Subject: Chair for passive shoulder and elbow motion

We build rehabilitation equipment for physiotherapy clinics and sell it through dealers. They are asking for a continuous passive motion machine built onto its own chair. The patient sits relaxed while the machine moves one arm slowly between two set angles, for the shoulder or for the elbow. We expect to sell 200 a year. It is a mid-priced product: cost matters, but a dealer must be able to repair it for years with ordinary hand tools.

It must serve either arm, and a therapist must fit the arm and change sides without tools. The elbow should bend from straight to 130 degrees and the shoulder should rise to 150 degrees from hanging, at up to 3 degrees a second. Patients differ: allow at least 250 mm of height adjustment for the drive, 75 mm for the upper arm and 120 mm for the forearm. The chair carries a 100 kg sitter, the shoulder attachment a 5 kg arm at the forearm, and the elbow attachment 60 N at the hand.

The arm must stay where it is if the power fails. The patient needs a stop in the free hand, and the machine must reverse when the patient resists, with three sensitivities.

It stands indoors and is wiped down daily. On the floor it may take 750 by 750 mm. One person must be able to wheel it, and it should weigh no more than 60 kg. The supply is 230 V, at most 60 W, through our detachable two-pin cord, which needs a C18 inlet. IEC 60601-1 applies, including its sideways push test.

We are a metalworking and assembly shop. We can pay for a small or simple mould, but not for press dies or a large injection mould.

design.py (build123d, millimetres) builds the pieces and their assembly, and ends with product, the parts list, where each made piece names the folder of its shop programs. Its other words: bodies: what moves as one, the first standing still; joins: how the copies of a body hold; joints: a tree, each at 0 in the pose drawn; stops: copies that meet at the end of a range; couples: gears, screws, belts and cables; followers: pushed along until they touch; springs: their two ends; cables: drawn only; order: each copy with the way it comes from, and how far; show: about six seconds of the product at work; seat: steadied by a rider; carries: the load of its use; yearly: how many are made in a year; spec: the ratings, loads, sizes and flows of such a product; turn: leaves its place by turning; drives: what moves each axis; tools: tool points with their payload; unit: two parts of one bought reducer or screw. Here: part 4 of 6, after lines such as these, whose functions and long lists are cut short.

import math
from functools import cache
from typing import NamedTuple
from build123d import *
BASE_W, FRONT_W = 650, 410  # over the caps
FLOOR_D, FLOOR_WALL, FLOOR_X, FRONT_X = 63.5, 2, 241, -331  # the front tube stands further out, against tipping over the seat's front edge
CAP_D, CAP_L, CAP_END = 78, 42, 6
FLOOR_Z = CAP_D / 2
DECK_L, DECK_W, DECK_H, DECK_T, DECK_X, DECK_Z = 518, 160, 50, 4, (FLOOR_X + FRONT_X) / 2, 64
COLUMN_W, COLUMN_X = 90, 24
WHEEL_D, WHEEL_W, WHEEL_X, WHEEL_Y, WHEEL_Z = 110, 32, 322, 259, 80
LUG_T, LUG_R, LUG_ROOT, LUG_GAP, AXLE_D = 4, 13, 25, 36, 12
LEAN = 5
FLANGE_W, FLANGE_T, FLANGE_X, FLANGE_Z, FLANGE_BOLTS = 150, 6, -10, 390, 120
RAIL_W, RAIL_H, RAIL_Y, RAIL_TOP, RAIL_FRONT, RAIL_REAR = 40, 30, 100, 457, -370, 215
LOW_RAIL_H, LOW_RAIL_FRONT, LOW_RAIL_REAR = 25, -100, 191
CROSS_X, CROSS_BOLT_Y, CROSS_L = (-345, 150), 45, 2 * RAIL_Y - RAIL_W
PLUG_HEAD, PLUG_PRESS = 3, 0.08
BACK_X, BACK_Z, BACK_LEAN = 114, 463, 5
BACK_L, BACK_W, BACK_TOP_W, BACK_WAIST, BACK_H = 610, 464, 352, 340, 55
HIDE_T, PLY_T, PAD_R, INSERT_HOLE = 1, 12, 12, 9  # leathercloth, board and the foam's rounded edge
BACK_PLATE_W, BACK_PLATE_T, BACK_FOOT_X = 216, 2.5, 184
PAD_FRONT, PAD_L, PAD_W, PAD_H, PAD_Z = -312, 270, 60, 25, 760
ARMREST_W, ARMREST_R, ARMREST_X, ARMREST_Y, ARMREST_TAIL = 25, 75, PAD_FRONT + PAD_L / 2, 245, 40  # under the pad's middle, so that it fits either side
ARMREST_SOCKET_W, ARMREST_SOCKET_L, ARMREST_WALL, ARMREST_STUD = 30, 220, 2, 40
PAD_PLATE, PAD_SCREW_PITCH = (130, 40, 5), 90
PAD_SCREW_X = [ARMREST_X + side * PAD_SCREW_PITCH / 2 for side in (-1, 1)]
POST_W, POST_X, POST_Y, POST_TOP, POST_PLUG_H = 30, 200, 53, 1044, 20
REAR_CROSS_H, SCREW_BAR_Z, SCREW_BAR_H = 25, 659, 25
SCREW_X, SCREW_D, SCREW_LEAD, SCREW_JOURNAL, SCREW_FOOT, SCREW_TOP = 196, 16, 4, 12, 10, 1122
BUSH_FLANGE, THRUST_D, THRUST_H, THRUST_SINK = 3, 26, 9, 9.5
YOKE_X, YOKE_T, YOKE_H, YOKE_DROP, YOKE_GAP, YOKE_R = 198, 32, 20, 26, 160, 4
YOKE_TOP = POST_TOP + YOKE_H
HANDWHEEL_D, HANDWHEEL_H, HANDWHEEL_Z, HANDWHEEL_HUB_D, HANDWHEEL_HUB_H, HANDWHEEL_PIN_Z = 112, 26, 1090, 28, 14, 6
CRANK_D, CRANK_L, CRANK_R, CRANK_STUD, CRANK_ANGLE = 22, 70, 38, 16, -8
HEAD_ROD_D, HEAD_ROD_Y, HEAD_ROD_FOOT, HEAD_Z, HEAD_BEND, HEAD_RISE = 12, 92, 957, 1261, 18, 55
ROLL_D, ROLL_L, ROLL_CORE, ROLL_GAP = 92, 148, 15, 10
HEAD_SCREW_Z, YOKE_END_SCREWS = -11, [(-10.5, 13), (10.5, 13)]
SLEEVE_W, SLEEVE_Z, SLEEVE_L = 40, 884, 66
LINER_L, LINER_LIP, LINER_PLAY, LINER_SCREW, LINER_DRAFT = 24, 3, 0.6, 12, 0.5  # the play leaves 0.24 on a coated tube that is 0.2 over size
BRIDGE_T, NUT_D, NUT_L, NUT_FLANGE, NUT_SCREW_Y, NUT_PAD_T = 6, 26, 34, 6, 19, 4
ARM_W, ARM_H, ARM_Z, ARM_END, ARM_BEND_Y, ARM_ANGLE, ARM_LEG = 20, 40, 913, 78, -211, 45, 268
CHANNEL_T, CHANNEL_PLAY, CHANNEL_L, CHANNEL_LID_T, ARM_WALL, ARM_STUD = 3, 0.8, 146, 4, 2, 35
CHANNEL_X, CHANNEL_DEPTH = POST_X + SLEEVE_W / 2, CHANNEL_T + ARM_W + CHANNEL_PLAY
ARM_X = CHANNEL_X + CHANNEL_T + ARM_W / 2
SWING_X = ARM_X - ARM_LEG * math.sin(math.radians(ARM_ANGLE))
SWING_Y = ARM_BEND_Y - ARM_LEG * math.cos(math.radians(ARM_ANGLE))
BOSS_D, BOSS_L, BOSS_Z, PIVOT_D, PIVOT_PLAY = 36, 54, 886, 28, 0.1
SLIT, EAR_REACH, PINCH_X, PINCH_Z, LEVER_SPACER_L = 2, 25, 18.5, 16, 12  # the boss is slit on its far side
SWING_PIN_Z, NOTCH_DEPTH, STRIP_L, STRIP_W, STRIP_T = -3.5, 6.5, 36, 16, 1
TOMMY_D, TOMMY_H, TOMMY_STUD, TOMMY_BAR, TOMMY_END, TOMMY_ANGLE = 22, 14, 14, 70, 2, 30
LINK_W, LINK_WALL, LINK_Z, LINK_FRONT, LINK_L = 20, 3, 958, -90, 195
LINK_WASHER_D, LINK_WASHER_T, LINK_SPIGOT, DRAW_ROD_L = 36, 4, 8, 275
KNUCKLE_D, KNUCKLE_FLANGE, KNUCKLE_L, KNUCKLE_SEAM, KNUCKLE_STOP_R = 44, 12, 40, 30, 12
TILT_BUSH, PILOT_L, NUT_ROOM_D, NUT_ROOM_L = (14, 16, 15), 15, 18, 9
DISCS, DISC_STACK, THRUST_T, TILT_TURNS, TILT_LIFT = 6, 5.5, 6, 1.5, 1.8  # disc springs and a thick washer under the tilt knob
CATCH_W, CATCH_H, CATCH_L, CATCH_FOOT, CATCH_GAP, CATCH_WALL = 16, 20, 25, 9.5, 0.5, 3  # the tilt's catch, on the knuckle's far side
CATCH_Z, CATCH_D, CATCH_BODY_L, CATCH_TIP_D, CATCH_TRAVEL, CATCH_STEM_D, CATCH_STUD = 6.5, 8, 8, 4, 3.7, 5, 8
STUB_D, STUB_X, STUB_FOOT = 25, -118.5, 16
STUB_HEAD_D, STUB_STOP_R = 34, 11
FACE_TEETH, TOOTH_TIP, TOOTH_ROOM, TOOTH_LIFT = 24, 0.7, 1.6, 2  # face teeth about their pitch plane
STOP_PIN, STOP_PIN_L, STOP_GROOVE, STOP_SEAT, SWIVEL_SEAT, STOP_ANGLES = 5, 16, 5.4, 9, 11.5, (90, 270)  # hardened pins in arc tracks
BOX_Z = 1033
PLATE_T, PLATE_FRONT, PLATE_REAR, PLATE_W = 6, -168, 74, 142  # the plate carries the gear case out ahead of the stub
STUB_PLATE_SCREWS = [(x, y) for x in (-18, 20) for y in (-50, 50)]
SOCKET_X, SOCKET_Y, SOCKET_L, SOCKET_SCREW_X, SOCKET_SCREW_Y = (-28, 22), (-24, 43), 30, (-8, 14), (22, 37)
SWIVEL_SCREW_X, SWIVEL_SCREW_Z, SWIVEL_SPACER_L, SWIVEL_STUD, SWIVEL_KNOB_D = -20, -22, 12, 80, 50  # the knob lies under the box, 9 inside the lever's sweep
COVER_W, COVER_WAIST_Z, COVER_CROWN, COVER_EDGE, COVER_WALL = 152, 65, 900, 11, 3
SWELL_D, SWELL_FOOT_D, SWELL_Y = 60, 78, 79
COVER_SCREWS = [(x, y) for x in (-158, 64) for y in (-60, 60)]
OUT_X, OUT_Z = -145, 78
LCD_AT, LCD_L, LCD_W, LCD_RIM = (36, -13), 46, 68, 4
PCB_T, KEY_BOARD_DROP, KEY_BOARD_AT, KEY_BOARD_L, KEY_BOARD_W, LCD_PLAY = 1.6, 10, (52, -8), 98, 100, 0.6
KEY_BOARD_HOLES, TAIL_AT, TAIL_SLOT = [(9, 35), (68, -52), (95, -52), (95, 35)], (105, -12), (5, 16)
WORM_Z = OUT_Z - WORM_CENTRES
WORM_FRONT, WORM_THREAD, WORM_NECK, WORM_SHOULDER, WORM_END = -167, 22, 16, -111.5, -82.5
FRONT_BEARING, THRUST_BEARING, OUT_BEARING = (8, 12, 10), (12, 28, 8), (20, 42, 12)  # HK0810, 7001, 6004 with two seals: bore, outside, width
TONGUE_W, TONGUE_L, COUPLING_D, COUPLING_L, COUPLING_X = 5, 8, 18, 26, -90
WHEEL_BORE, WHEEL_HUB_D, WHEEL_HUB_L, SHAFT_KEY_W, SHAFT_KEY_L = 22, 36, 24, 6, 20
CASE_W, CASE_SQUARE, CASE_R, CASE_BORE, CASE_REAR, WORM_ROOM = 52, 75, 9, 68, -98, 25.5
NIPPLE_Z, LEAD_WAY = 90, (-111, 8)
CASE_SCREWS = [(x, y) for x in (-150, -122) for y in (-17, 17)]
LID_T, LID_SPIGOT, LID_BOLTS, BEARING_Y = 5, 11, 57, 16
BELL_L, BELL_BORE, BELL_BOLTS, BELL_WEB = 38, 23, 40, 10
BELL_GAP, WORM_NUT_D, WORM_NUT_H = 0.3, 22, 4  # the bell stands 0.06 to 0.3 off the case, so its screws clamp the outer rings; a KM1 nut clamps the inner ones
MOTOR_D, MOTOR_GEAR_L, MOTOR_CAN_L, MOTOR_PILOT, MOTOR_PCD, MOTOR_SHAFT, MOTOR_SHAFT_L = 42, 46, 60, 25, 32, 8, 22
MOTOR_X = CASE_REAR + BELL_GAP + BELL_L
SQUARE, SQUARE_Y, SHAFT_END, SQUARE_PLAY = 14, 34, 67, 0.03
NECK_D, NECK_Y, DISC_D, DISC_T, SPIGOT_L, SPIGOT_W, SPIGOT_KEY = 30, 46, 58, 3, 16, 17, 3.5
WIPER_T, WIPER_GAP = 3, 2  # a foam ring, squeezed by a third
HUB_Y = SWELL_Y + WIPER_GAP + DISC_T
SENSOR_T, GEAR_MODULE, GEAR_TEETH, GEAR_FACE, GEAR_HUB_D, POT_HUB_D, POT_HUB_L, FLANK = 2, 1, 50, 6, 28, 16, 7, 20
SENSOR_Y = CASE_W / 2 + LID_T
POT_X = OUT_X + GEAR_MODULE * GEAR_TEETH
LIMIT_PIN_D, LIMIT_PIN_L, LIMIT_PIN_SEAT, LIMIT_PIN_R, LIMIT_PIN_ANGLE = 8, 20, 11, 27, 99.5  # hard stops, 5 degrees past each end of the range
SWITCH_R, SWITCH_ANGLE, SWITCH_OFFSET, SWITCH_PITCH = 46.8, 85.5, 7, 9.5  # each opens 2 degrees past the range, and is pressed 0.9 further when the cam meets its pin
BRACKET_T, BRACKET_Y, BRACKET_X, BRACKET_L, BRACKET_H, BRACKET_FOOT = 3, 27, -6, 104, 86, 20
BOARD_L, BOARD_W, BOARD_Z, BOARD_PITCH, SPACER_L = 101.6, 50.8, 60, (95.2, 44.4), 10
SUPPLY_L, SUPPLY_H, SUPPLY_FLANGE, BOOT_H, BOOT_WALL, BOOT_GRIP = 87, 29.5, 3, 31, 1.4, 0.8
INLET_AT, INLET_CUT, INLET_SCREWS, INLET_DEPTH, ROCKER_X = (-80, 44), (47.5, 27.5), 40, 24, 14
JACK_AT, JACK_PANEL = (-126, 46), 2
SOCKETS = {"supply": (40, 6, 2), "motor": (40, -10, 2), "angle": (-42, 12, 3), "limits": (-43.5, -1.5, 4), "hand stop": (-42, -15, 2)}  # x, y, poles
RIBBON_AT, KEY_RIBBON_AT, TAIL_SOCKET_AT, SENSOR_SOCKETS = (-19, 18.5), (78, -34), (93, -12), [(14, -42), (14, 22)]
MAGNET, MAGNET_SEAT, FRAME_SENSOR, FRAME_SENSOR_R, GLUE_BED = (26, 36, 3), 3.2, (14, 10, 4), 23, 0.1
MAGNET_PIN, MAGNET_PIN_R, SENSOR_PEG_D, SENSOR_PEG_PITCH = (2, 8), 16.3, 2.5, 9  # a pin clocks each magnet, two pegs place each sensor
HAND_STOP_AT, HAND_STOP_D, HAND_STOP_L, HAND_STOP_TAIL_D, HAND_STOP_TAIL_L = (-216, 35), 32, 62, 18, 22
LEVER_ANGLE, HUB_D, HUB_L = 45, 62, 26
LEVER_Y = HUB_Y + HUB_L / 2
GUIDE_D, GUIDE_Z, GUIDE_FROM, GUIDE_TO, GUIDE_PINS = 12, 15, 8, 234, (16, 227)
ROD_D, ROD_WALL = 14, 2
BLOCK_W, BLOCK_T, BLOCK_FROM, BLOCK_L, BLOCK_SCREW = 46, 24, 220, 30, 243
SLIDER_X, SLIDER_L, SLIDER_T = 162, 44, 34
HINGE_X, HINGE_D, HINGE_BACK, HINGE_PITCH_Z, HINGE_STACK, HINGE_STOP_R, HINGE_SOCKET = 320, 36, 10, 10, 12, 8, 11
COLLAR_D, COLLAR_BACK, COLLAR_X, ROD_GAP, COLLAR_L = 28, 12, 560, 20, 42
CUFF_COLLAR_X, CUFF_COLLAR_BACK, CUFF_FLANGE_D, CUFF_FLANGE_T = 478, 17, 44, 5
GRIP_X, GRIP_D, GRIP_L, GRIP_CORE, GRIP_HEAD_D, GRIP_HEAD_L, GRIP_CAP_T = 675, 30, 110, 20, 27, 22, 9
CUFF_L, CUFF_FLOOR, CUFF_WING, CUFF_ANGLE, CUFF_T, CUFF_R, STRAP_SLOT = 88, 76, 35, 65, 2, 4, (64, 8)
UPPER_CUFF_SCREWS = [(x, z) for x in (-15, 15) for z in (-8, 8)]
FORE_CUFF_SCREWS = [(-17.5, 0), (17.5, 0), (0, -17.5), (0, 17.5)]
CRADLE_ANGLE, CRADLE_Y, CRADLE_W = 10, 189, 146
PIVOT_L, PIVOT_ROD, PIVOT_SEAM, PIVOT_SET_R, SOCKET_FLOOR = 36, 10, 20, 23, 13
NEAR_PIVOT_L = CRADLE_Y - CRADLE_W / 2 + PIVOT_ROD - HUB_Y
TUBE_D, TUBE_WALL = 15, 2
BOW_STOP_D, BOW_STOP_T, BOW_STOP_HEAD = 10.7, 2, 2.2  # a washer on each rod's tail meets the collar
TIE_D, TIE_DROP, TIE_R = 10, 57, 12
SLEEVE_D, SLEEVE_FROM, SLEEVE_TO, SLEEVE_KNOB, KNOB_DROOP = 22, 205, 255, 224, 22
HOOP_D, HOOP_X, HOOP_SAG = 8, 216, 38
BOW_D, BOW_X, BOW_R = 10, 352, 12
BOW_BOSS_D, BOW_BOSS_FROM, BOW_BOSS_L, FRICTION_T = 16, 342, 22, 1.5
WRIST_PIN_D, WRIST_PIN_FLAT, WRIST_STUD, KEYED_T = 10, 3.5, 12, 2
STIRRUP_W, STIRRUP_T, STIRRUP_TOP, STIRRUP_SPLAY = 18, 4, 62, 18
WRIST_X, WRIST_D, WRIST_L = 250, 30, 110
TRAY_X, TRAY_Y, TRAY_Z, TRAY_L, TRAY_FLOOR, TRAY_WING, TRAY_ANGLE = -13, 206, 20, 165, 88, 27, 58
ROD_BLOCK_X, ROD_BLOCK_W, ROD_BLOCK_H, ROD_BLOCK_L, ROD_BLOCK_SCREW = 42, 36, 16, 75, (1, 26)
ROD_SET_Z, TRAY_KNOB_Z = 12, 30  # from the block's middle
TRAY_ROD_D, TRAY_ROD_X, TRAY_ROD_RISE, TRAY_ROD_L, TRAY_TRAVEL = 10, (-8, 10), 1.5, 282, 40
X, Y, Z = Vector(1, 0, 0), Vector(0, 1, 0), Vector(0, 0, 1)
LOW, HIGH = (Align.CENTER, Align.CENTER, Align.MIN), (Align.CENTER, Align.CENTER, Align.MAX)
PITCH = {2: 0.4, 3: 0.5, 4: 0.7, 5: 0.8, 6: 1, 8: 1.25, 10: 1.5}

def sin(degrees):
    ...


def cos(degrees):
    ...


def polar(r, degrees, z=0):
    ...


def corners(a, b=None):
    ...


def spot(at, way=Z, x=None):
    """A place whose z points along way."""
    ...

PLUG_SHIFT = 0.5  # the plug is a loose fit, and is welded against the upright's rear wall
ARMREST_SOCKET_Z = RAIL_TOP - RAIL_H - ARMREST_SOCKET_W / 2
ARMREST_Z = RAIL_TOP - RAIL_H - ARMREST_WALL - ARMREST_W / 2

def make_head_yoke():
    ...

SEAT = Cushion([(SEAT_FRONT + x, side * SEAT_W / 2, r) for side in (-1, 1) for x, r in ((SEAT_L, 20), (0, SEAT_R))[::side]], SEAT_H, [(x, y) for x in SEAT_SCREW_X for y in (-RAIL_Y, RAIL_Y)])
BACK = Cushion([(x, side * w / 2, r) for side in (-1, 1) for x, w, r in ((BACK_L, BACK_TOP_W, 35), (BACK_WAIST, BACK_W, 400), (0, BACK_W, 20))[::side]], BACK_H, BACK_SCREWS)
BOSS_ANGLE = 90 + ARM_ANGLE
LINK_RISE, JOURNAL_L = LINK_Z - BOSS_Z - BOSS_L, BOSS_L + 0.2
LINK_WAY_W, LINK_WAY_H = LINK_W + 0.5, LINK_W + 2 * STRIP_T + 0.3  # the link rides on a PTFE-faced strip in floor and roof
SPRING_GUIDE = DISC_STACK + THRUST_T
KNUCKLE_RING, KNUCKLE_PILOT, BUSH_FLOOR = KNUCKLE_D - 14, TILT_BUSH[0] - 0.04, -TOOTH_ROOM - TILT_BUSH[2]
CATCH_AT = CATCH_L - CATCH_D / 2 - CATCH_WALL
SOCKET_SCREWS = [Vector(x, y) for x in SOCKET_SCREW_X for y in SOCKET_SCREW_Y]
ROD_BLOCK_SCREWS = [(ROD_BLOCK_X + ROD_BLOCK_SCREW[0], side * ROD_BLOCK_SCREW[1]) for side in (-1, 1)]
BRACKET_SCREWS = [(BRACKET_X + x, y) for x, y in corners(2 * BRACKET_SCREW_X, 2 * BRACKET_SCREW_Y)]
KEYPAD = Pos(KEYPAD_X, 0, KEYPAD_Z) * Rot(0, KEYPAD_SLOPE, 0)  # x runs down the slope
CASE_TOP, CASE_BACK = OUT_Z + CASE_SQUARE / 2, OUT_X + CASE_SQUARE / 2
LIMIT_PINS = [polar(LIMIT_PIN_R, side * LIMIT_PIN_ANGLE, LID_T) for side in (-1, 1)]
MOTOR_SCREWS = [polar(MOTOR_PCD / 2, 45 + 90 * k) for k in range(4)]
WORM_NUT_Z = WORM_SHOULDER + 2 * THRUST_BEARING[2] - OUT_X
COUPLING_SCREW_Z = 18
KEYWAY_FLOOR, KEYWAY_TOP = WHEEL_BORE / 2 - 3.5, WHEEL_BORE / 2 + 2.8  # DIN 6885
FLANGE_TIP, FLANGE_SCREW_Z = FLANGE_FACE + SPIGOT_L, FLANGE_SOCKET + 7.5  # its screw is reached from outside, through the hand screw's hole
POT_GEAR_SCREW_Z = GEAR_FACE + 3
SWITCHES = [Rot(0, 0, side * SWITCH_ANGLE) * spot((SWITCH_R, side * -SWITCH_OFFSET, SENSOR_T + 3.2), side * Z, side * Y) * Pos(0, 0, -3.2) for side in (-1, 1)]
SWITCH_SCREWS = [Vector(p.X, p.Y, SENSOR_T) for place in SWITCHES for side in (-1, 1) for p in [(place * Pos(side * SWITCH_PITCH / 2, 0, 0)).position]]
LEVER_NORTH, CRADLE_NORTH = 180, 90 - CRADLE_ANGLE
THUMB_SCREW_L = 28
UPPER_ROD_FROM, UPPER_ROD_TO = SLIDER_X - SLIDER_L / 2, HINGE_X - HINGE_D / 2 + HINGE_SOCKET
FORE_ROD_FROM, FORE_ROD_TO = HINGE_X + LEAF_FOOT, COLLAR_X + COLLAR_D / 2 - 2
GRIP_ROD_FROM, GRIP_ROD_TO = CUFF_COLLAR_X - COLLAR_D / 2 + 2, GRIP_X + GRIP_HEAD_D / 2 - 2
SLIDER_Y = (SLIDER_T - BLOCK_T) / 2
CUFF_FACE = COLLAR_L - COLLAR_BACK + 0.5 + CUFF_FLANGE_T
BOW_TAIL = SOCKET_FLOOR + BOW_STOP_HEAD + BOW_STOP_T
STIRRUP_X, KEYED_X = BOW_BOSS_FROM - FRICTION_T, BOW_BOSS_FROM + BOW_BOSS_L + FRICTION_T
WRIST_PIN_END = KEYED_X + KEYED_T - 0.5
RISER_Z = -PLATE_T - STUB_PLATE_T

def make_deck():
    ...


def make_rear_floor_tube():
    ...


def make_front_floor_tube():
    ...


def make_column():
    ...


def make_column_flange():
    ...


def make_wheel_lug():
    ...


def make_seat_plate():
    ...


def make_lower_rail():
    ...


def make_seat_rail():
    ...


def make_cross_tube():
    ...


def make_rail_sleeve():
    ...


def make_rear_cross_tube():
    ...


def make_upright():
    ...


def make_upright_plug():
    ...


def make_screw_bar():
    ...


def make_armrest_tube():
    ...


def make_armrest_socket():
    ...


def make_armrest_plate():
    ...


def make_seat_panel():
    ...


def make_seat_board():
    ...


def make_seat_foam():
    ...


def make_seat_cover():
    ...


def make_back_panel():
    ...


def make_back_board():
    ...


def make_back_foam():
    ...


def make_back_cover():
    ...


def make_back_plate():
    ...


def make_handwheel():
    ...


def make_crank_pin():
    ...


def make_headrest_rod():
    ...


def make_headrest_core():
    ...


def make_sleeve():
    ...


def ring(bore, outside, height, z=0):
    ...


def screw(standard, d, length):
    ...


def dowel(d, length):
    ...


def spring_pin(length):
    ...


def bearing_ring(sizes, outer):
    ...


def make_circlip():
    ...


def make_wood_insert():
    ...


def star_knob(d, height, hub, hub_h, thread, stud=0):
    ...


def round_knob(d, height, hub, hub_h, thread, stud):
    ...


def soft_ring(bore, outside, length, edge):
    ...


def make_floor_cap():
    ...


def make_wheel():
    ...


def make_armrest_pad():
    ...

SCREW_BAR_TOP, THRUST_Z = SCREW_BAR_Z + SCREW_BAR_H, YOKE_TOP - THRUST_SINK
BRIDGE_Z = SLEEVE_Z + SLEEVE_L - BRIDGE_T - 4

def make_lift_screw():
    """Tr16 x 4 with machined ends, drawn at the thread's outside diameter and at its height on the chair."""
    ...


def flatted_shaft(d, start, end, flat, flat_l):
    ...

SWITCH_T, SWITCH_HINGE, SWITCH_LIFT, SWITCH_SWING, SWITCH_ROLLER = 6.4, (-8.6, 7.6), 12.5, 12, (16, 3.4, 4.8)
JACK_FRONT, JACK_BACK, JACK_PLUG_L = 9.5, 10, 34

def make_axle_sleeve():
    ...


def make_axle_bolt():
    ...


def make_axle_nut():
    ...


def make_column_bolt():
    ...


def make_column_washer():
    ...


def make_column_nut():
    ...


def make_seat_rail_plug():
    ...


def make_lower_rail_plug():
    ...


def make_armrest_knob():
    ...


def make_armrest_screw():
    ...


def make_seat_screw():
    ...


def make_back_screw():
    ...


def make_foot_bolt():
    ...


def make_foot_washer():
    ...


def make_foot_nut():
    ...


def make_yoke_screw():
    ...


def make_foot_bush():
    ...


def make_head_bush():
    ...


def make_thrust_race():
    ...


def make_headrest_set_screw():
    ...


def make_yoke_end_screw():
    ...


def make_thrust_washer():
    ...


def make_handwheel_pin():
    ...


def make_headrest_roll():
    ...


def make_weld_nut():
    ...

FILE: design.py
def make_coupling_screw():
    return screw("ISO4026", 5, 6)


def make_motor_shaft():
    return flatted_shaft(MOTOR_SHAFT, -8, MOTOR_SHAFT_L, 7, 16)


def make_pot_shaft():
    return flatted_shaft(6, -1.4, 20, 4.5, 10)


def make_pot_gear_screw():
    return screw("ISO4026", 3, 6)


@cache
def make_output_bearing_ring():
    return bearing_ring(OUT_BEARING, False)


@cache
def make_flange_screw():
    return screw("ISO4762", 4, 20)


@cache
def make_hub_magnet():
    """The notch is at its north pole."""
    with BuildPart() as magnet:
        add(ring(*MAGNET))
        with BuildSketch(), Locations((MAGNET[1] / 2, 0)):
            SlotCenterToCenter(MAGNET[1] - 2 * MAGNET_PIN_R, MAGNET_PIN[0] + 0.2)
        extrude(amount=MAGNET[2], mode=Mode.SUBTRACT)
    return magnet.part


@cache
def make_magnet_pin():
    return dowel(*MAGNET_PIN)


@cache
def make_frame_sensor():
    with BuildPart() as sensor:
        Box(*FRAME_SENSOR, align=LOW)
        with GridLocations(SENSOR_PEG_PITCH, 0, 2, 1):
            Cylinder(SENSOR_PEG_D / 2, COVER_WALL - 0.5, align=HIGH)
    return sensor.part


@cache
def make_guide_pin():
    return spring_pin(20)


@cache
def make_pivot_set_screw():
    return screw("ISO4026", 6, 12)


@cache
def make_cradle_knob():
    return star_knob(32, 21, 12, 10, 6, 12)


@cache
def make_rod_pin():
    return spring_pin(24)


@cache
def make_upper_cuff_screw():
    return screw("ISO7380", 4, 10)

def make_forearm_knob():
    return round_knob(32, 14, 16, 3, 6, 12)


@cache
def make_forearm_cuff_screw():
    return screw("ISO7380", 4, 6)


def make_hand_grip():
    return soft_ring(0.96 * GRIP_CORE, GRIP_D, GRIP_L, 1.5)


def make_wrist_grip():
    return soft_ring(0.96 * GRIP_CORE, WRIST_D, WRIST_L, 1.5)


@cache
def make_wrist_bar_screw():
    return screw("ISO7380", 5, 12)


@cache
def make_bow_stop_screw():
    return screw("ISO7380", 4, 10)


@cache
def make_friction_washer():
    return ring(WRIST_PIN_D + 0.2, BOW_BOSS_D, FRICTION_T)


@cache
def make_rod_set_screw():
    return screw("ISO4026", 4, 4)


def make_stop_collar():
    return ring(TRAY_ROD_D, 24, 9, -9)


# ================================================================ Where the pieces stand
SIDES = (-1, 1)
CHAIR = Rot(0, LEAN, 0)
BACKREST = CHAIR * Pos(BACK_X, 0, BACK_Z) * Rot(0, BACK_LEAN - 90, 0)
SEAT_PAN = CHAIR * Pos(0, 0, RAIL_TOP)
LIFT = CHAIR * Pos(SCREW_X, 0, 0)
CHANNEL = CHAIR * spot((CHANNEL_X, 0, ARM_Z), X, Z)
POST = CHAIR * Pos(SWING_X, SWING_Y, BOSS_Z + BOSS_L)
LINK = CHAIR * Pos(0, SWING_Y, LINK_Z)
TEETH = LINK * spot((LINK_FRONT - KNUCKLE_FLANGE, 0, 0), X, -Z)
CATCH = TEETH * spot((0, KNUCKLE_D / 2 + CATCH_H, CATCH_Z), Y, X)  # on the block's outer face
BOX = CHAIR * Pos(STUB_X, SWING_Y, BOX_Z)
PANEL = BOX * KEYPAD
KEY_BOARD = PANEL * Pos(0, 0, -KEY_BOARD_DROP)
OUT = {side: BOX * spot((OUT_X, 0, OUT_Z), side * Y, X) for side in SIDES}  # z points out of the box
FLANGES = [BOX * spot((OUT_X, side * NECK_Y, OUT_Z), side * Y, -Z) for side in SIDES]
FRAME_SENSORS = [BOX * spot((OUT_X, side * (SWELL_Y - COVER_WALL - GLUE_BED), OUT_Z + FRAME_SENSOR_R), -side * Y, X) for side in SIDES]
WORM = BOX * spot((OUT_X, 0, WORM_Z), X, -Z)
BELL = BOX * spot((CASE_REAR + BELL_GAP, 0, WORM_Z), X, -Z)
MOTOR = BOX * spot((MOTOR_X, 0, WORM_Z), -X, -Z)
POT = OUT[1] * Pos(POT_X - OUT_X, 0, SENSOR_Y)
POT_WHEEL = POT * Pos(0, 0, NECK_Y - GEAR_FACE - SENSOR_Y) * Rot(0, 0, 180 + 180 / GEAR_TEETH)
LIMITS = [OUT[-1] * Pos(0, 0, SENSOR_Y) * place for place in SWITCHES]
BOARD = BOX * spot((BRACKET_X, -BRACKET_Y - SPACER_L, BOARD_Z), -Y, X)
SUPPLY = BOX * spot((BRACKET_X, BRACKET_Y, BOARD_Z), Y, X)
INLET = BOX * spot((*INLET_AT, -PLATE_T), -Z, X)
JACK = BOX * spot((*JACK_AT, JACK_PANEL - PLATE_T), -Z, X)
HAND_STOP = BOX * Pos(*HAND_STOP_AT, 0)
BUTTON = HAND_STOP * Pos(0, 0, 3 + HAND_STOP_L)
LEVER = BOX * Pos(OUT_X, -LEVER_Y, OUT_Z) * Rot(0, LEVER_ANGLE, 0) * Rot(0, 0, 180)
SHOULDER = LEVER * spot((0, -HUB_L / 2, 0), Y, X)
HINGE = LEVER * Pos(HINGE_X, 0, HINGE_PITCH_Z)
UPPER_CUFF = LEVER * spot((SLIDER_X, SLIDER_Y + SLIDER_T / 2, 0), Y, Z)
FORE_CUFF = LEVER * spot((CUFF_COLLAR_X, CUFF_FACE, 0), Y, Z)
GRIP = LEVER * spot((GRIP_X, ROD_GAP, 0), Y, X)
CRADLE = BOX * Pos(OUT_X, CRADLE_Y, OUT_Z) * Rot(0, CRADLE_ANGLE, 0) * Rot(0, 0, 180)
NEAR = CRADLE * spot((0, CRADLE_Y - HUB_Y, 0), -Y, X)
FAR = CRADLE * spot((0, PIVOT_ROD - PIVOT_L - CRADLE_W / 2, 0), Y, X)
MAGNETS = [place * Pos(0, 0, MAGNET_SEAT - MAGNET[2]) * Rot(0, 0, north) for place, north in ((SHOULDER, LEVER_NORTH), (NEAR, CRADLE_NORTH), (FAR, -CRADLE_NORTH))]
BLOCKS = [BOX * spot((ROD_BLOCK_X, y + ROD_BLOCK_L / 2, RISER_Z - ROD_BLOCK_H / 2), -Y, X) for y in (0, TRAY_Y)]
KNOB_WAY = {side: Vector(0, side * cos(KNOB_DROOP), -sin(KNOB_DROOP)) for side in SIDES}
LUG_WAY = Vector(WHEEL_X - FLOOR_X, 0, WHEEL_Z - FLOOR_Z).normalized()
ARM_WAY = Vector(-sin(ARM_ANGLE), -cos(ARM_ANGLE), 0)
SEAT_PLATE_TOP, RAIL_Z, CROSS_FLOOR = FLANGE_Z + 2 * FLANGE_T, RAIL_TOP - RAIL_H / 2, RAIL_TOP - RAIL_H
COLUMN_BOLTS = [(FLANGE_X + x, y) for x, y in corners(FLANGE_BOLTS)]
FOOT_BOLTS = [(CROSS_X[1], side * CROSS_BOLT_Y) for side in SIDES]
AXLES = [spot((WHEEL_X, side * WHEEL_Y, WHEEL_Z), side * Y) for side in SIDES]
BOSS = POST * Pos(0, 0, -BOSS_L) * Rot(0, 0, BOSS_ANGLE)
SWING_LOCK = BOSS * spot((PINCH_X, BOSS_D / 2 + LEVER_SPACER_L, PINCH_Z), Y, -Z)
SWIVEL_LOCK = BOX * spot((SWIVEL_SCREW_X, SOCKET_Y[1] + SWIVEL_SPACER_L, RISER_Z + SWIVEL_SCREW_Z), Y)
SPRING_SEAT = LINK * spot((LINK_FRONT + LINK_L + LINK_WASHER_T, 0, 0), X)
TOMMY = POST * spot((0, -LINK_W / 2 - TOMMY_STUD, LINK_RISE), -Y, (-cos(TOMMY_ANGLE), 0, -sin(TOMMY_ANGLE)))


def along_lever(x, y=0, z=0):
    return LEVER * spot((x, y, z), X, -Z)


def rise(place, z):
    return place * Pos(0, 0, z)


def stop_pins(frame, r, z):
    return [frame * Pos(polar(r, angle, z - STOP_SEAT)) for angle in STOP_ANGLES]


def liners(side):
    return [CHAIR * spot((POST_X, side * POST_Y, z), way, X) for z, way in ((SLEEVE_Z, -Z), (SLEEVE_Z + SLEEVE_L, Z))]


def flip(place):
    return place * Rot(180, 0, 0)


PLACES = {
    "Deck": [Pos(DECK_X, 0, DECK_Z - DECK_T) * Rot(0, 0, 90)],
    "Rear floor tube": [spot((FLOOR_X, CAP_END - BASE_W / 2, FLOOR_Z), Y, -X)],
    "Front floor tube": [spot((FRONT_X, CAP_END - FRONT_W / 2, FLOOR_Z), Y, X)],
    "Column": [Pos(COLUMN_X, 0, DECK_Z)],
    "Column flange": [CHAIR * Pos(FLANGE_X, 0, FLANGE_Z)],
    "Wheel lug": [spot((FLOOR_X, side * WHEEL_Y + face * LUG_GAP / 2, FLOOR_Z), face * Y, LUG_WAY) for side in SIDES for face in SIDES],
    "Floor cap": [spot((x, side * (w / 2 - CAP_END), FLOOR_Z), side * Y) for x, w in ((FLOOR_X, BASE_W), (FRONT_X, FRONT_W)) for side in SIDES],
    "Wheel": AXLES,
    "Axle sleeve": AXLES,
    "Axle bolt": [rise(place, LUG_GAP / 2 + LUG_T) for place in AXLES],
    "Axle nut": [rise(flip(place), LUG_GAP / 2 + LUG_T) for place in AXLES],
    "Seat plate": [CHAIR * Pos(FLANGE_X, 0, FLANGE_Z + FLANGE_T)],
    "Column bolt": [CHAIR * Pos(x, y, SEAT_PLATE_TOP) for x, y in COLUMN_BOLTS],
    "Column washer": [CHAIR * spot((x, y, FLANGE_Z), -Z) for x, y in COLUMN_BOLTS],
    "Column nut": [CHAIR * spot((x, y, FLANGE_Z - 2), -Z) for x, y in COLUMN_BOLTS],
    "Lower rail": [CHAIR * spot((LOW_RAIL_FRONT, side * RAIL_Y, SEAT_PLATE_TOP + LOW_RAIL_H / 2), X, Y) for side in SIDES],
    "Seat rail": [CHAIR * spot((RAIL_FRONT, side * RAIL_Y, RAIL_Z), X, Y) for side in SIDES],
    "Cross tube": [CHAIR * spot((x, CROSS_L / 2, RAIL_Z), -Y, X) for x in CROSS_X],
    "Rail sleeve": [CHAIR * Pos(x, y, CROSS_FLOOR) for x, y in (*SEAT.screws, *FOOT_BOLTS)],
    "Rear cross tube": [CHAIR * spot((POST_X, CROSS_L / 2, RAIL_TOP - REAR_CROSS_H / 2), -Y, X)],
    "Upright": [CHAIR * Pos(POST_X, side * POST_Y, RAIL_TOP) for side in SIDES],
    "Upright plug": [CHAIR * Pos(POST_X + PLUG_SHIFT, side * POST_Y, POST_TOP - POST_PLUG_H) for side in SIDES],
    "Screw bar": [CHAIR * spot((POST_X, POST_Y - POST_W / 2, SCREW_BAR_Z + SCREW_BAR_H / 2), -Y, X)],
    "Armrest tube": [CHAIR * Pos(ARMREST_X, 0, 0)],
    "Armrest socket": [CHAIR * spot((ARMREST_X, ARMREST_SOCKET_L / 2, ARMREST_SOCKET_Z), -Y, X)],
    "Armrest nut": [CHAIR * spot((ARMREST_X, 0, ARMREST_SOCKET_Z - ARMREST_SOCKET_W / 2), -Z)],
    "Armrest plate": [CHAIR * Pos(ARMREST_X, ARMREST_Y, PAD_Z - PAD_PLATE[2])],
    "Seat rail plug": [CHAIR * spot((x, side * RAIL_Y, RAIL_Z), way, Y) for x, way in ((RAIL_FRONT, -X), (RAIL_REAR - PLUG_HEAD, X)) for side in SIDES],
    "Lower rail plug": [CHAIR * spot((x, side * RAIL_Y, SEAT_PLATE_TOP + LOW_RAIL_H / 2), way, Y) for x, way in ((LOW_RAIL_FRONT, -X), (LOW_RAIL_REAR, X)) for side in SIDES],
    "Armrest knob": [CHAIR * spot((ARMREST_X, 0, ARMREST_Z + ARMREST_W / 2 - ARMREST_WALL - ARMREST_STUD), -Z)],
    "Armrest pad": [CHAIR * Pos(PAD_FRONT, ARMREST_Y, PAD_Z)],
    "Armrest screw": [CHAIR * spot((x, ARMREST_Y, PAD_Z - PAD_PLATE[2]), -Z) for x in PAD_SCREW_X],
    "Seat panel": [SEAT_PAN],
    "Seat board": [rise(SEAT_PAN, HIDE_T)],
    "Seat foam": [SEAT_PAN],
    "Seat cover": [SEAT_PAN],
    "Back panel": [BACKREST],
    "Back board": [rise(BACKREST, HIDE_T)],
    "Back foam": [BACKREST],
    "Back cover": [BACKREST],
    "Wood insert": [frame * Pos(x, y, HIDE_T + PLY_T) for frame, cushion in ((SEAT_PAN, SEAT), (BACKREST, BACK)) for x, y in cushion.screws],
    "Seat screw": [SEAT_PAN * spot((x, y, -RAIL_H), -Z) for x, y in SEAT.screws],
    "Back plate": [flip(BACKREST * Pos(BACK_L / 2, 0, 0))],
    "Back screw": [BACKREST * spot((x, y, -BACK_PLATE_T), -Z) for x, y in BACK.screws],
    "Foot bolt": [CHAIR * Pos(x, y, RAIL_TOP + BACK_PLATE_T) for x, y in FOOT_BOLTS],
    "Foot washer": [CHAIR * spot((x, y, CROSS_FLOOR), -Z) for x, y in FOOT_BOLTS],
    "Foot nut": [CHAIR * spot((x, y, CROSS_FLOOR - 1.6), -Z) for x, y in FOOT_BOLTS],
    "Head yoke": [CHAIR * Pos(YOKE_X, 0, POST_TOP)],
    "Yoke screw": [CHAIR * Pos(POST_X, side * POST_Y, YOKE_TOP + BACK_PLATE_T) for side in SIDES],
    "Foot bush": [rise(LIFT, SCREW_BAR_TOP)],
    "Head bush": [flip(rise(LIFT, POST_TOP))],
    "Thrust race": [rise(LIFT, THRUST_Z)],
    "Headrest set screw": [CHAIR * spot((SCREW_X, side * (HEAD_ROD_Y + HEAD_ROD_D / 2 + 10), POST_TOP + HEAD_SCREW_Z), side * Y) for side in SIDES],
    "Yoke end screw": [CHAIR * spot((YOKE_X + x, side * BACK_PLATE_W / 2, POST_TOP + z), side * Y) for side in SIDES for x, z in YOKE_END_SCREWS],
    "Thrust washer": [rise(LIFT, THRUST_Z)],
    "Lift screw": [LIFT],
    "Lift circlip": [rise(LIFT, THRUST_Z + THRUST_H)],
    "Handwheel": [rise(LIFT, HANDWHEEL_Z) * Rot(0, 0, CRANK_ANGLE)],
    "Handwheel pin": [rise(LIFT, HANDWHEEL_Z) * Rot(0, 0, CRANK_ANGLE) * spot((12, 0, HANDWHEEL_PIN_Z), X)],
    "Crank pin": [rise(LIFT, HANDWHEEL_Z) * Rot(0, 0, CRANK_ANGLE) * Pos(CRANK_R, 0, HANDWHEEL_HUB_H + HANDWHEEL_H)],
    "Headrest rod": [rise(LIFT, HEAD_Z) * Rot(0, 0, angle) for angle in (180, 0)],
    "Headrest core": [LIFT * spot((0, -ROLL_L / 2, HEAD_Z), Y)],
    "Headrest roll": [LIFT * spot((0, -ROLL_L / 2, HEAD_Z), Y)],
    "Sleeve": [CHAIR * Pos(POST_X, side * POST_Y, SLEEVE_Z) for side in SIDES],
    "Nut bridge": [CHAIR * Pos(POST_X, 0, BRIDGE_Z)],
    "Arm channel": [CHANNEL],
    "Channel lid": [rise(CHANNEL, CHANNEL_DEPTH)],
    "Weld nut": [rise(CHANNEL, CHANNEL_DEPTH + CHANNEL_LID_T)],
    "Slide liner": liners(-1),
    "Floating liner": liners(1),
    "Liner screw": [CHAIR * spot((POST_X - SLEEVE_W / 2, side * POST_Y, SLEEVE_Z + z), -X) for z in (LINER_SCREW, SLEEVE_L - LINER_SCREW) for side in SIDES],
    "Nut pad": [rise(LIFT, BRIDGE_Z - NUT_PAD_T)],
    "Lift nut": [rise(LIFT, BRIDGE_Z - NUT_PAD_T)],
    "Lift nut screw": [LIFT * spot((0, side * NUT_SCREW_Y, BRIDGE_Z), -Z) for side in SIDES],
    "Inner arm": [CHAIR * spot((ARM_X, ARM_END - PLUG_HEAD, ARM_Z), -Y, X)],
    "Outer arm": [CHAIR * spot((ARM_X, ARM_BEND_Y, ARM_Z), ARM_WAY, Z.cross(ARM_WAY))],
    "Swing boss": [BOSS],
    "Arm plug": [CHAIR * spot((ARM_X, ARM_END - PLUG_HEAD, ARM_Z), Y, X)],
    "Arm knob": [rise(CHANNEL, CHANNEL_T + ARM_WALL + ARM_STUD)],
    "Lever spacer": [rise(SWING_LOCK, -LEVER_SPACER_L)],
    "Clamp lever": [SWING_LOCK],
    "Swing post": [POST],
    "Swing stop pin": [POST * spot((-BOSS_D / 2, 0, SWING_PIN_Z), X)],
    "Link strip": [POST * spot((0, 0, LINK_RISE + side * LINK_WAY_H / 2), -side * Z, X) for side in SIDES],
    "Post washer": [flip(rise(POST, -JOURNAL_L))],
    "Post screw": [flip(rise(POST, -JOURNAL_L - 1.5))],
    "Tommy screw": [TOMMY],
    "Tommy bar": [TOMMY * spot((-TOMMY_D / 2 - TOMMY_END, 0, TOMMY_H / 2), X)],
    "Link tube": [LINK * spot((LINK_FRONT, 0, 0), X)],
    "Knuckle flange": [TEETH * Rot(180, 0, 0)],
    "Link washer": [LINK * spot((LINK_FRONT + LINK_L, 0, 0), X)],
    "Tilt spring": [SPRING_SEAT * spot((0, 0, (k + k % 2) * DISC_STACK / DISCS), (-1) ** k * Z) for k in range(DISCS)],
    "Knob washer": [rise(SPRING_SEAT, DISC_STACK)],
    "Knuckle": [TEETH],
    "Tilt bush": [rise(TEETH, BUSH_FLOOR)],
    "Catch block": [TEETH * Pos(0, (KNUCKLE_D + CATCH_H) / 2, CATCH_Z - CATCH_AT)],
    "Catch spring": [rise(flip(CATCH), CATCH_WALL)],
    "Catch pin": [flip(CATCH)],
    "Catch knob": [CATCH],
    "Stub": [rise(BOX, RISER_Z)],
    "Tilt stop pin": stop_pins(TEETH, KNUCKLE_STOP_R, -TOOTH_ROOM),
    "Swivel stop pin": [BOX * Pos(STUB_STOP_R, 0, RISER_Z - SWIVEL_SEAT)],
    "Draw rod": [rise(SPRING_SEAT, SPRING_GUIDE + 14)],
    "Draw nut": [flip(rise(TEETH, NUT_ROOM_L - KNUCKLE_L - TILT_TURNS * PITCH[8]))],
    "Tilt knob": [rise(SPRING_SEAT, SPRING_GUIDE)],
    "Swivel socket": [rise(BOX, RISER_Z)],
    "Socket screw": [BOX * Pos(p.X, p.Y, -PLATE_T - 0.15) for p in SOCKET_SCREWS],
    "Swivel spacer": [rise(SWIVEL_LOCK, -SWIVEL_SPACER_L)],
    "Swivel knob": [SWIVEL_LOCK],
    "Stub plate": [rise(BOX, RISER_Z)],
    "Stub plate screw": [BOX * spot((x, y, RISER_Z), -Z) for x, y in STUB_PLATE_SCREWS],
    "Base plate": [rise(BOX, -PLATE_T)],
    "Gear case": [BOX],
    "Case screw": [BOX * spot((x, y, -PLATE_T), -Z) for x, y in CASE_SCREWS],
    "Grease nipple": [BOX * spot((CASE_BACK, 0, NIPPLE_Z), X)],
    "Gear case lid": [rise(OUT[side], CASE_W / 2) for side in SIDES],
    "Lid screw": [OUT[side] * Pos(x, y, SENSOR_Y + SENSOR_T * (x > 0)) for side in SIDES for x, y in corners(LID_BOLTS)],
    "Limit pin": [OUT[-1] * Pos(p.X, p.Y, SENSOR_Y - LIMIT_PIN_SEAT) for p in LIMIT_PINS],
    "Output bearing": [rise(OUT[side], BEARING_Y) for side in SIDES],
    "Worm needle bearing": [rise(WORM, WORM_FRONT - 1 - OUT_X)],
    "Worm bearing": [rise(WORM, WORM_SHOULDER - OUT_X + k * THRUST_BEARING[2]) for k in range(2)],
    "Motor bell": [BELL],
    "Bell screw": [BELL * Pos(x, y, BELL_L) for x, y in corners(BELL_BOLTS)],
    "Gearmotor": [MOTOR],
    "Motor screw": [MOTOR * Pos(p.X, p.Y, BELL_WEB) for p in MOTOR_SCREWS],
    "Pot plate": [rise(OUT[1], SENSOR_Y)],
    "Potentiometer": [POT],
    "Pot nut": [rise(POT, SENSOR_T)],
    "Switch plate": [rise(OUT[-1], SENSOR_Y)],
    "Limit switch": LIMITS,
    "Switch lever": LIMITS,
    "Nut strip": [OUT[-1] * Rot(0, 0, side * SWITCH_ANGLE) * spot((SWITCH_R, side * -SWITCH_OFFSET, SENSOR_Y - SENSOR_T), Z, Y) for side in SIDES],
    "Switch screw": [OUT[-1] * Pos(p.X, p.Y, SENSOR_Y + SENSOR_T + SWITCH_T) for p in SWITCH_SCREWS],
    "Board bracket": [BOX * spot((BRACKET_X, side * BRACKET_Y, BOARD_Z), -side * Y, Z) for side in SIDES],
    "Bracket screw": [*[BOX * Pos(x, y, BRACKET_T) for x, y in BRACKET_SCREWS], *[SUPPLY * Pos(x, y, SUPPLY_FLANGE) for x, y in corners(*BOARD_PITCH)]],
    "Board spacer": [BOARD * Pos(x, y, -SPACER_L) for x, y in corners(*BOARD_PITCH)],
    "Board screw": [BOARD * Pos(x, y, PCB_T) for x, y in corners(*BOARD_PITCH)],
    "Control board": [BOARD],
    "Power supply": [SUPPLY],
    "Mains inlet": [INLET],
    "Mains rocker": [INLET * Pos(ROCKER_X, 0, 2) * Rot(-9, 0, 0)],
    "Inlet screw": [INLET * Pos(0, side * INLET_SCREWS / 2, 3) for side in SIDES],
    "Inlet boot": [rise(INLET, -PLATE_T - 2)],
    "Stop socket": [JACK],
    "Stop socket nut": [rise(JACK, JACK_PANEL)],
    "Stop plug": [rise(JACK, JACK_FRONT - 8.5)],
    "Cover": [BOX],
    "Cover insert": [BOX * Pos(x, y, COVER_WALL) for x, y in COVER_SCREWS],
    "Cover screw": [BOX * spot((x, y, -PLATE_T), -Z) for x, y in COVER_SCREWS],
    "Frame sensor": FRAME_SENSORS,
    "Keypad": [PANEL],
    "Keypad window": [PANEL * Pos(*LCD_AT)],
    "Key board": [KEY_BOARD * Pos(*KEY_BOARD_AT, -PCB_T)],
    "Tail socket": [KEY_BOARD * spot((*TAIL_SOCKET_AT, -PCB_T), -Z, X)],
    "Display": [KEY_BOARD * Pos(*LCD_AT)],
    "Key board screw": [PANEL * Pos(x, y, -0.14) for x, y in KEY_BOARD_HOLES],
    "Key board spacer": [KEY_BOARD * Pos(x, y) for x, y in KEY_BOARD_HOLES],
    "Key board nut": [KEY_BOARD * spot((x, y, -PCB_T), -Z) for x, y in KEY_BOARD_HOLES],
    "Supply connector": [BOARD * Pos(*SOCKETS["supply"][:2], PCB_T)],
    "Two-pole connector": [BOARD * Pos(*SOCKETS[name][:2], PCB_T) for name in ("motor", "hand stop")],
    "Three-pole connector": [BOARD * Pos(x, y, PCB_T) for x, y, poles in SOCKETS.values() if poles == 3],
    "Four-pole connector": [BOARD * Pos(x, y, PCB_T) for x, y, poles in SOCKETS.values() if poles == 4],
    "Sensor connector": [KEY_BOARD * spot((x, y, -PCB_T), -Z, Y) for x, y in SENSOR_SOCKETS],
    "Ribbon connector": [BOARD * Pos(*RIBBON_AT, PCB_T), KEY_BOARD * spot((*KEY_RIBBON_AT, -PCB_T), -Z, X)],
    "Hand stop body": [rise(HAND_STOP, 3)],
    "Hand stop tail": [HAND_STOP],
    "Cord tie": [rise(HAND_STOP, 3)],
    "Stop switch": [BUTTON],
    "Stop switch nut": [rise(BUTTON, -5)],
    "Stop button": [BUTTON],
    "Rod block": BLOCKS,
    "Block screw": [BOX * spot((x, y, RISER_Z - ROD_BLOCK_H), -Z) for x, y in ROD_BLOCK_SCREWS],
    "Tray knob": [BLOCKS[0] * spot((TRAY_ROD_X[0], TRAY_ROD_RISE - TRAY_ROD_D / 2 - 10, ROD_BLOCK_L / 2 + TRAY_KNOB_Z), -Y)],
    "Worm": [WORM],
    "Worm bearing ring": [rise(WORM, WORM_SHOULDER - OUT_X + k * THRUST_BEARING[2]) for k in range(2)],
    "Worm nut": [rise(WORM, WORM_NUT_Z)],
    "Coupling": [rise(WORM, COUPLING_X - OUT_X)],
    "Coupling screw": [WORM * spot((COUPLING_D / 2, 0, COUPLING_X + COUPLING_SCREW_Z - OUT_X), X)],
    "Motor shaft": [MOTOR],
    "Pot shaft": [POT * Rot(0, 0, 270 + 180 / GEAR_TEETH)],
    "Pot gear": [POT_WHEEL],
    "Pot gear screw": [POT_WHEEL * spot((0, 7.5, POT_GEAR_SCREW_Z), Y)],
    "Output shaft": [OUT[1]],
    "Shaft key": [OUT[1] * spot((KEYWAY_FLOOR, 0, 0), X, Z)],
    "Worm wheel": [OUT[1]],
    "Wheel spacer": [rise(OUT[1], WHEEL_HUB_L / 2)],
    "Output bearing ring": [rise(OUT[side], BEARING_Y) for side in SIDES],
    "Shaft gear": [rise(OUT[1], SQUARE_Y)],
    "Limit cam": [rise(OUT[-1], SQUARE_Y)],
    "Output flange": FLANGES,
    "Flange screw": [rise(place, FLANGE_SCREW_Z) for place in FLANGES],
    "Wiper ring": [rise(OUT[side], SWELL_Y + WIPER_GAP - WIPER_T) for side in SIDES],
    "Shoulder hub": [SHOULDER],
    "Hand screw": [rise(SHOULDER, HUB_L)],
    "Guide rod": [along_lever(GUIDE_FROM, 0, side * GUIDE_Z) for side in SIDES],
    "Head block": [along_lever(BLOCK_FROM)],
    "Guide pin": [LEVER * spot((x, -BLOCK_T / 2, side * GUIDE_Z), -Y) for x in GUIDE_PINS for side in SIDES],
    "Thumb screw": [LEVER * Pos(BLOCK_SCREW, 0, ROD_D / 2 + THUMB_SCREW_L), rise(HINGE, HINGE_STACK)],
    "Near pivot": [NEAR],
    "Far pivot": [FAR],
    "Socket cap": [FAR],
    "Magnet pin": [place * Pos(MAGNET_PIN_R, 0, 0) for place in MAGNETS],
    "Hub magnet": MAGNETS,
    "Long hand screw": [rise(NEAR, NEAR_PIVOT_L), rise(FAR, PIVOT_L)],
    "Tie bar": [CRADLE],
    "Cradle tube": [CRADLE * spot((SOCKET_FLOOR, side * CRADLE_W / 2, 0), X) for side in SIDES],
    "Pivot set screw": [place * spot(way * PIVOT_SET_R + Z * (length - PIVOT_ROD - d / 2 - 12), -Z) for place, length, down in ((NEAR, NEAR_PIVOT_L, -Y), (FAR, PIVOT_L, Y)) for way, d in ((X, TUBE_D), (down, TIE_D))],
    "Cradle collar": [CRADLE * spot((SLEEVE_FROM, side * CRADLE_W / 2, 0), X, KNOB_WAY[side]) for side in SIDES],

    "Wrist hoop": [CRADLE * Pos(HOOP_X, 0, 0)],
    "Cradle knob": [CRADLE * spot(Vector(SLEEVE_KNOB, side * CRADLE_W / 2, 0) + KNOB_WAY[side] * (BOW_D / 2 + 12), KNOB_WAY[side]) for side in SIDES],
    "Slider block": [along_lever(UPPER_ROD_FROM, SLIDER_Y)],
    "Upper rod": [along_lever(UPPER_ROD_FROM)],
    "Rod pin": [LEVER * spot((SLIDER_X, -BLOCK_T / 2, 0), -Y), *[LEVER * Pos(x, y, 12) for x, y in ((COLLAR_X, 0), (CUFF_COLLAR_X, ROD_GAP), (GRIP_X, ROD_GAP))]],
    "Hinge disc": [HINGE],
    "Upper cuff": [UPPER_CUFF],
    "Upper cuff screw": [UPPER_CUFF * Pos(z, x, CUFF_T) for x, z in UPPER_CUFF_SCREWS],
    "Tooth ring": [flip(HINGE)],
    "Hinge leaf": [rise(flip(HINGE), -HINGE_STACK)],
    "Hinge stop pin": stop_pins(HINGE, HINGE_STOP_R, -TOOTH_ROOM),
    "Forearm rod": [along_lever(FORE_ROD_FROM)],
    "Guide collar": [LEVER * spot((COLLAR_X, 0, 0), Y, X)],
    "Grip rod": [along_lever(GRIP_ROD_FROM, ROD_GAP)],
    "Cuff collar": [LEVER * spot((CUFF_COLLAR_X, 0, 0), Y, X)],
    "Forearm knob": [LEVER * spot((CUFF_COLLAR_X, -ROD_D / 2 - 12, 0), -Y)],
    "Forearm cuff": [FORE_CUFF],
    "Forearm cuff screw": [FORE_CUFF * Pos(z, x, CUFF_T) for x, z in FORE_CUFF_SCREWS],
    "Grip bar": [GRIP],
    "Hand grip": [rise(GRIP, GRIP_HEAD_L / 2)],
    "Grip cap": [rise(GRIP, GRIP_HEAD_L / 2 + GRIP_L)],
    "Bow rod": [flip(CRADLE), CRADLE],
    "Bow stop": [CRADLE * spot((BOW_TAIL, side * CRADLE_W / 2, 0), -X) for side in SIDES],
    "Bow stop screw": [CRADLE * spot((BOW_TAIL - BOW_STOP_T, side * CRADLE_W / 2, 0), -X) for side in SIDES],
    "Bow boss": [CRADLE * spot((BOW_BOSS_FROM, 0, 0), X)],
    "Stirrup": [CRADLE * spot((STIRRUP_X, 0, 0), -X, Y)],
    "Wrist bar": [CRADLE * spot((WRIST_X, 0, 0), Y)],
    "Wrist grip": [CRADLE * spot((WRIST_X, -WRIST_L / 2, 0), Y)],
    "Wrist bar screw": [CRADLE * spot((WRIST_X, side * (WRIST_L / 2 + STIRRUP_T), 0), side * Y) for side in SIDES],
    "Wrist pin": [CRADLE * spot((WRIST_PIN_END, 0, 0), -X, Y)],
    "Friction washer": [CRADLE * spot((x, 0, 0), X) for x in (STIRRUP_X, BOW_BOSS_FROM + BOW_BOSS_L)],
    "Keyed washer": [CRADLE * spot((KEYED_X, 0, 0), X, Y)],
    "Wing nut": [CRADLE * spot((KEYED_X + KEYED_T, 0, 0), X, Y)],
    "Tray rod": [BLOCKS[1] * Pos(x, TRAY_ROD_RISE, 0) for x in TRAY_ROD_X],
    "Rod set screw": [BLOCKS[1] * spot((x, TRAY_ROD_RISE - TRAY_ROD_D / 2 - 4, ROD_BLOCK_L / 2 + ROD_SET_Z), -Y) for x in TRAY_ROD_X],
    "Stop collar": [BLOCKS[0] * Pos(TRAY_ROD_X[0], TRAY_ROD_RISE, (ROD_BLOCK_L - PLATE_W) / 2 - TRAY_TRAVEL)],
    "Tray riser": [BOX * spot((ROD_BLOCK_X, TRAY_Y, RISER_Z), Z, Y)],
    "Riser screw": [BOX * spot((x, y + TRAY_Y, RISER_Z - ROD_BLOCK_H), -Z) for x, y in ROD_BLOCK_SCREWS],
    "Tray": [BOX * spot((TRAY_X, TRAY_Y, TRAY_Z), Z, Y)],
}

if __name__ == "__main__":
    assembly = Compound(children=[
        PLACES["Deck"][0] * make_deck(),  # Deck-1
        PLACES["Rear floor tube"][0] * make_rear_floor_tube(),  # Rear floor tube-1
        PLACES["Front floor tube"][0] * make_front_floor_tube(),  # Front floor tube-1
        PLACES["Column"][0] * make_column(),  # Column-1
        PLACES["Column flange"][0] * make_column_flange(),  # Column flange-1
        *[place * make_wheel_lug() for place in PLACES["Wheel lug"]],  # Wheel lug
        *[place * make_floor_cap() for place in PLACES["Floor cap"]],  # Floor cap
        *[place * make_wheel() for place in PLACES["Wheel"]],  # Wheel
        *[place * make_axle_sleeve() for place in PLACES["Axle sleeve"]],  # Axle sleeve
        *[place * make_axle_bolt() for place in PLACES["Axle bolt"]],  # Axle bolt
        *[place * make_axle_nut() for place in PLACES["Axle nut"]],  # Axle nut
        PLACES["Seat plate"][0] * make_seat_plate(),  # Seat plate-1
        *[place * make_column_bolt() for place in PLACES["Column bolt"]],  # Column bolt
        *[place * make_column_washer() for place in PLACES["Column washer"]],  # Column washer
        *[place * make_column_nut() for place in PLACES["Column nut"]],  # Column nut
        *[place * make_lower_rail() for place in PLACES["Lower rail"]],  # Lower rail
        *[place * make_seat_rail() for place in PLACES["Seat rail"]],  # Seat rail
        *[place * make_cross_tube() for place in PLACES["Cross tube"]],  # Cross tube
        *[place * make_rail_sleeve() for place in PLACES["Rail sleeve"]],  # Rail sleeve
        PLACES["Rear cross tube"][0] * make_rear_cross_tube(),  # Rear cross tube-1
        *[place * make_upright() for place in PLACES["Upright"]],  # Upright
        *[place * make_upright_plug() for place in PLACES["Upright plug"]],  # Upright plug
        PLACES["Screw bar"][0] * make_screw_bar(),  # Screw bar-1
        PLACES["Armrest tube"][0] * make_armrest_tube(),  # Armrest tube-1
        PLACES["Armrest socket"][0] * make_armrest_socket(),  # Armrest socket-1
        PLACES["Armrest nut"][0] * make_weld_nut(),  # Armrest nut-1
        PLACES["Armrest plate"][0] * make_armrest_plate(),  # Armrest plate-1
        *[place * make_seat_rail_plug() for place in PLACES["Seat rail plug"]],  # Seat rail plug
        *[place * make_lower_rail_plug() for place in PLACES["Lower rail plug"]],  # Lower rail plug
        PLACES["Armrest knob"][0] * make_armrest_knob(),  # Armrest knob-1
        PLACES["Armrest pad"][0] * make_armrest_pad(),  # Armrest pad-1
        *[place * make_armrest_screw() for place in PLACES["Armrest screw"]],  # Armrest screw
        PLACES["Seat panel"][0] * make_seat_panel(),  # Seat panel-1
        PLACES["Seat board"][0] * make_seat_board(),  # Seat board-1
        PLACES["Seat foam"][0] * make_seat_foam(),  # Seat foam-1
        PLACES["Seat cover"][0] * make_seat_cover(),  # Seat cover-1
        PLACES["Back panel"][0] * make_back_panel(),  # Back panel-1
        PLACES["Back board"][0] * make_back_board(),  # Back board-1
        PLACES["Back foam"][0] * make_back_foam(),  # Back foam-1
        PLACES["Back cover"][0] * make_back_cover(),  # Back cover-1
        *[place * make_wood_insert() for place in PLACES["Wood insert"]],  # Wood insert
        *[place * make_seat_screw() for place in PLACES["Seat screw"]],  # Seat screw
        PLACES["Back plate"][0] * make_back_plate(),  # Back plate-1
        *[place * make_back_screw() for place in PLACES["Back screw"]],  # Back screw
        *[place * make_foot_bolt() for place in PLACES["Foot bolt"]],  # Foot bolt
        *[place * make_foot_washer() for place in PLACES["Foot washer"]],  # Foot washer
        *[place * make_foot_nut() for place in PLACES["Foot nut"]],  # Foot nut
        PLACES["Head yoke"][0] * make_head_yoke(),  # Head yoke-1
        *[place * make_yoke_screw() for place in PLACES["Yoke screw"]],  # Yoke screw
        PLACES["Foot bush"][0] * make_foot_bush(),  # Foot bush-1
        PLACES["Head bush"][0] * make_head_bush(),  # Head bush-1
        PLACES["Thrust race"][0] * make_thrust_race(),  # Thrust race-1
        *[place * make_headrest_set_screw() for place in PLACES["Headrest set screw"]],  # Headrest set screw
        *[place * make_yoke_end_screw() for place in PLACES["Yoke end screw"]],  # Yoke end screw
        PLACES["Thrust washer"][0] * make_thrust_washer(),  # Thrust washer-1
        PLACES["Lift screw"][0] * make_lift_screw(),  # Lift screw-1
        PLACES["Lift circlip"][0] * make_circlip(),  # Lift circlip-1
        PLACES["Handwheel"][0] * make_handwheel(),  # Handwheel-1
        PLACES["Handwheel pin"][0] * make_handwheel_pin(),  # Handwheel pin-1
        PLACES["Crank pin"][0] * make_crank_pin(),  # Crank pin-1
        *[place * make_headrest_rod() for place in PLACES["Headrest rod"]],  # Headrest rod
        PLACES["Headrest core"][0] * make_headrest_core(),  # Headrest core-1
        PLACES["Headrest roll"][0] * make_headrest_roll(),  # Headrest roll-1
        *[place * make_sleeve() for place in PLACES["Sleeve"]],  # Sleeve
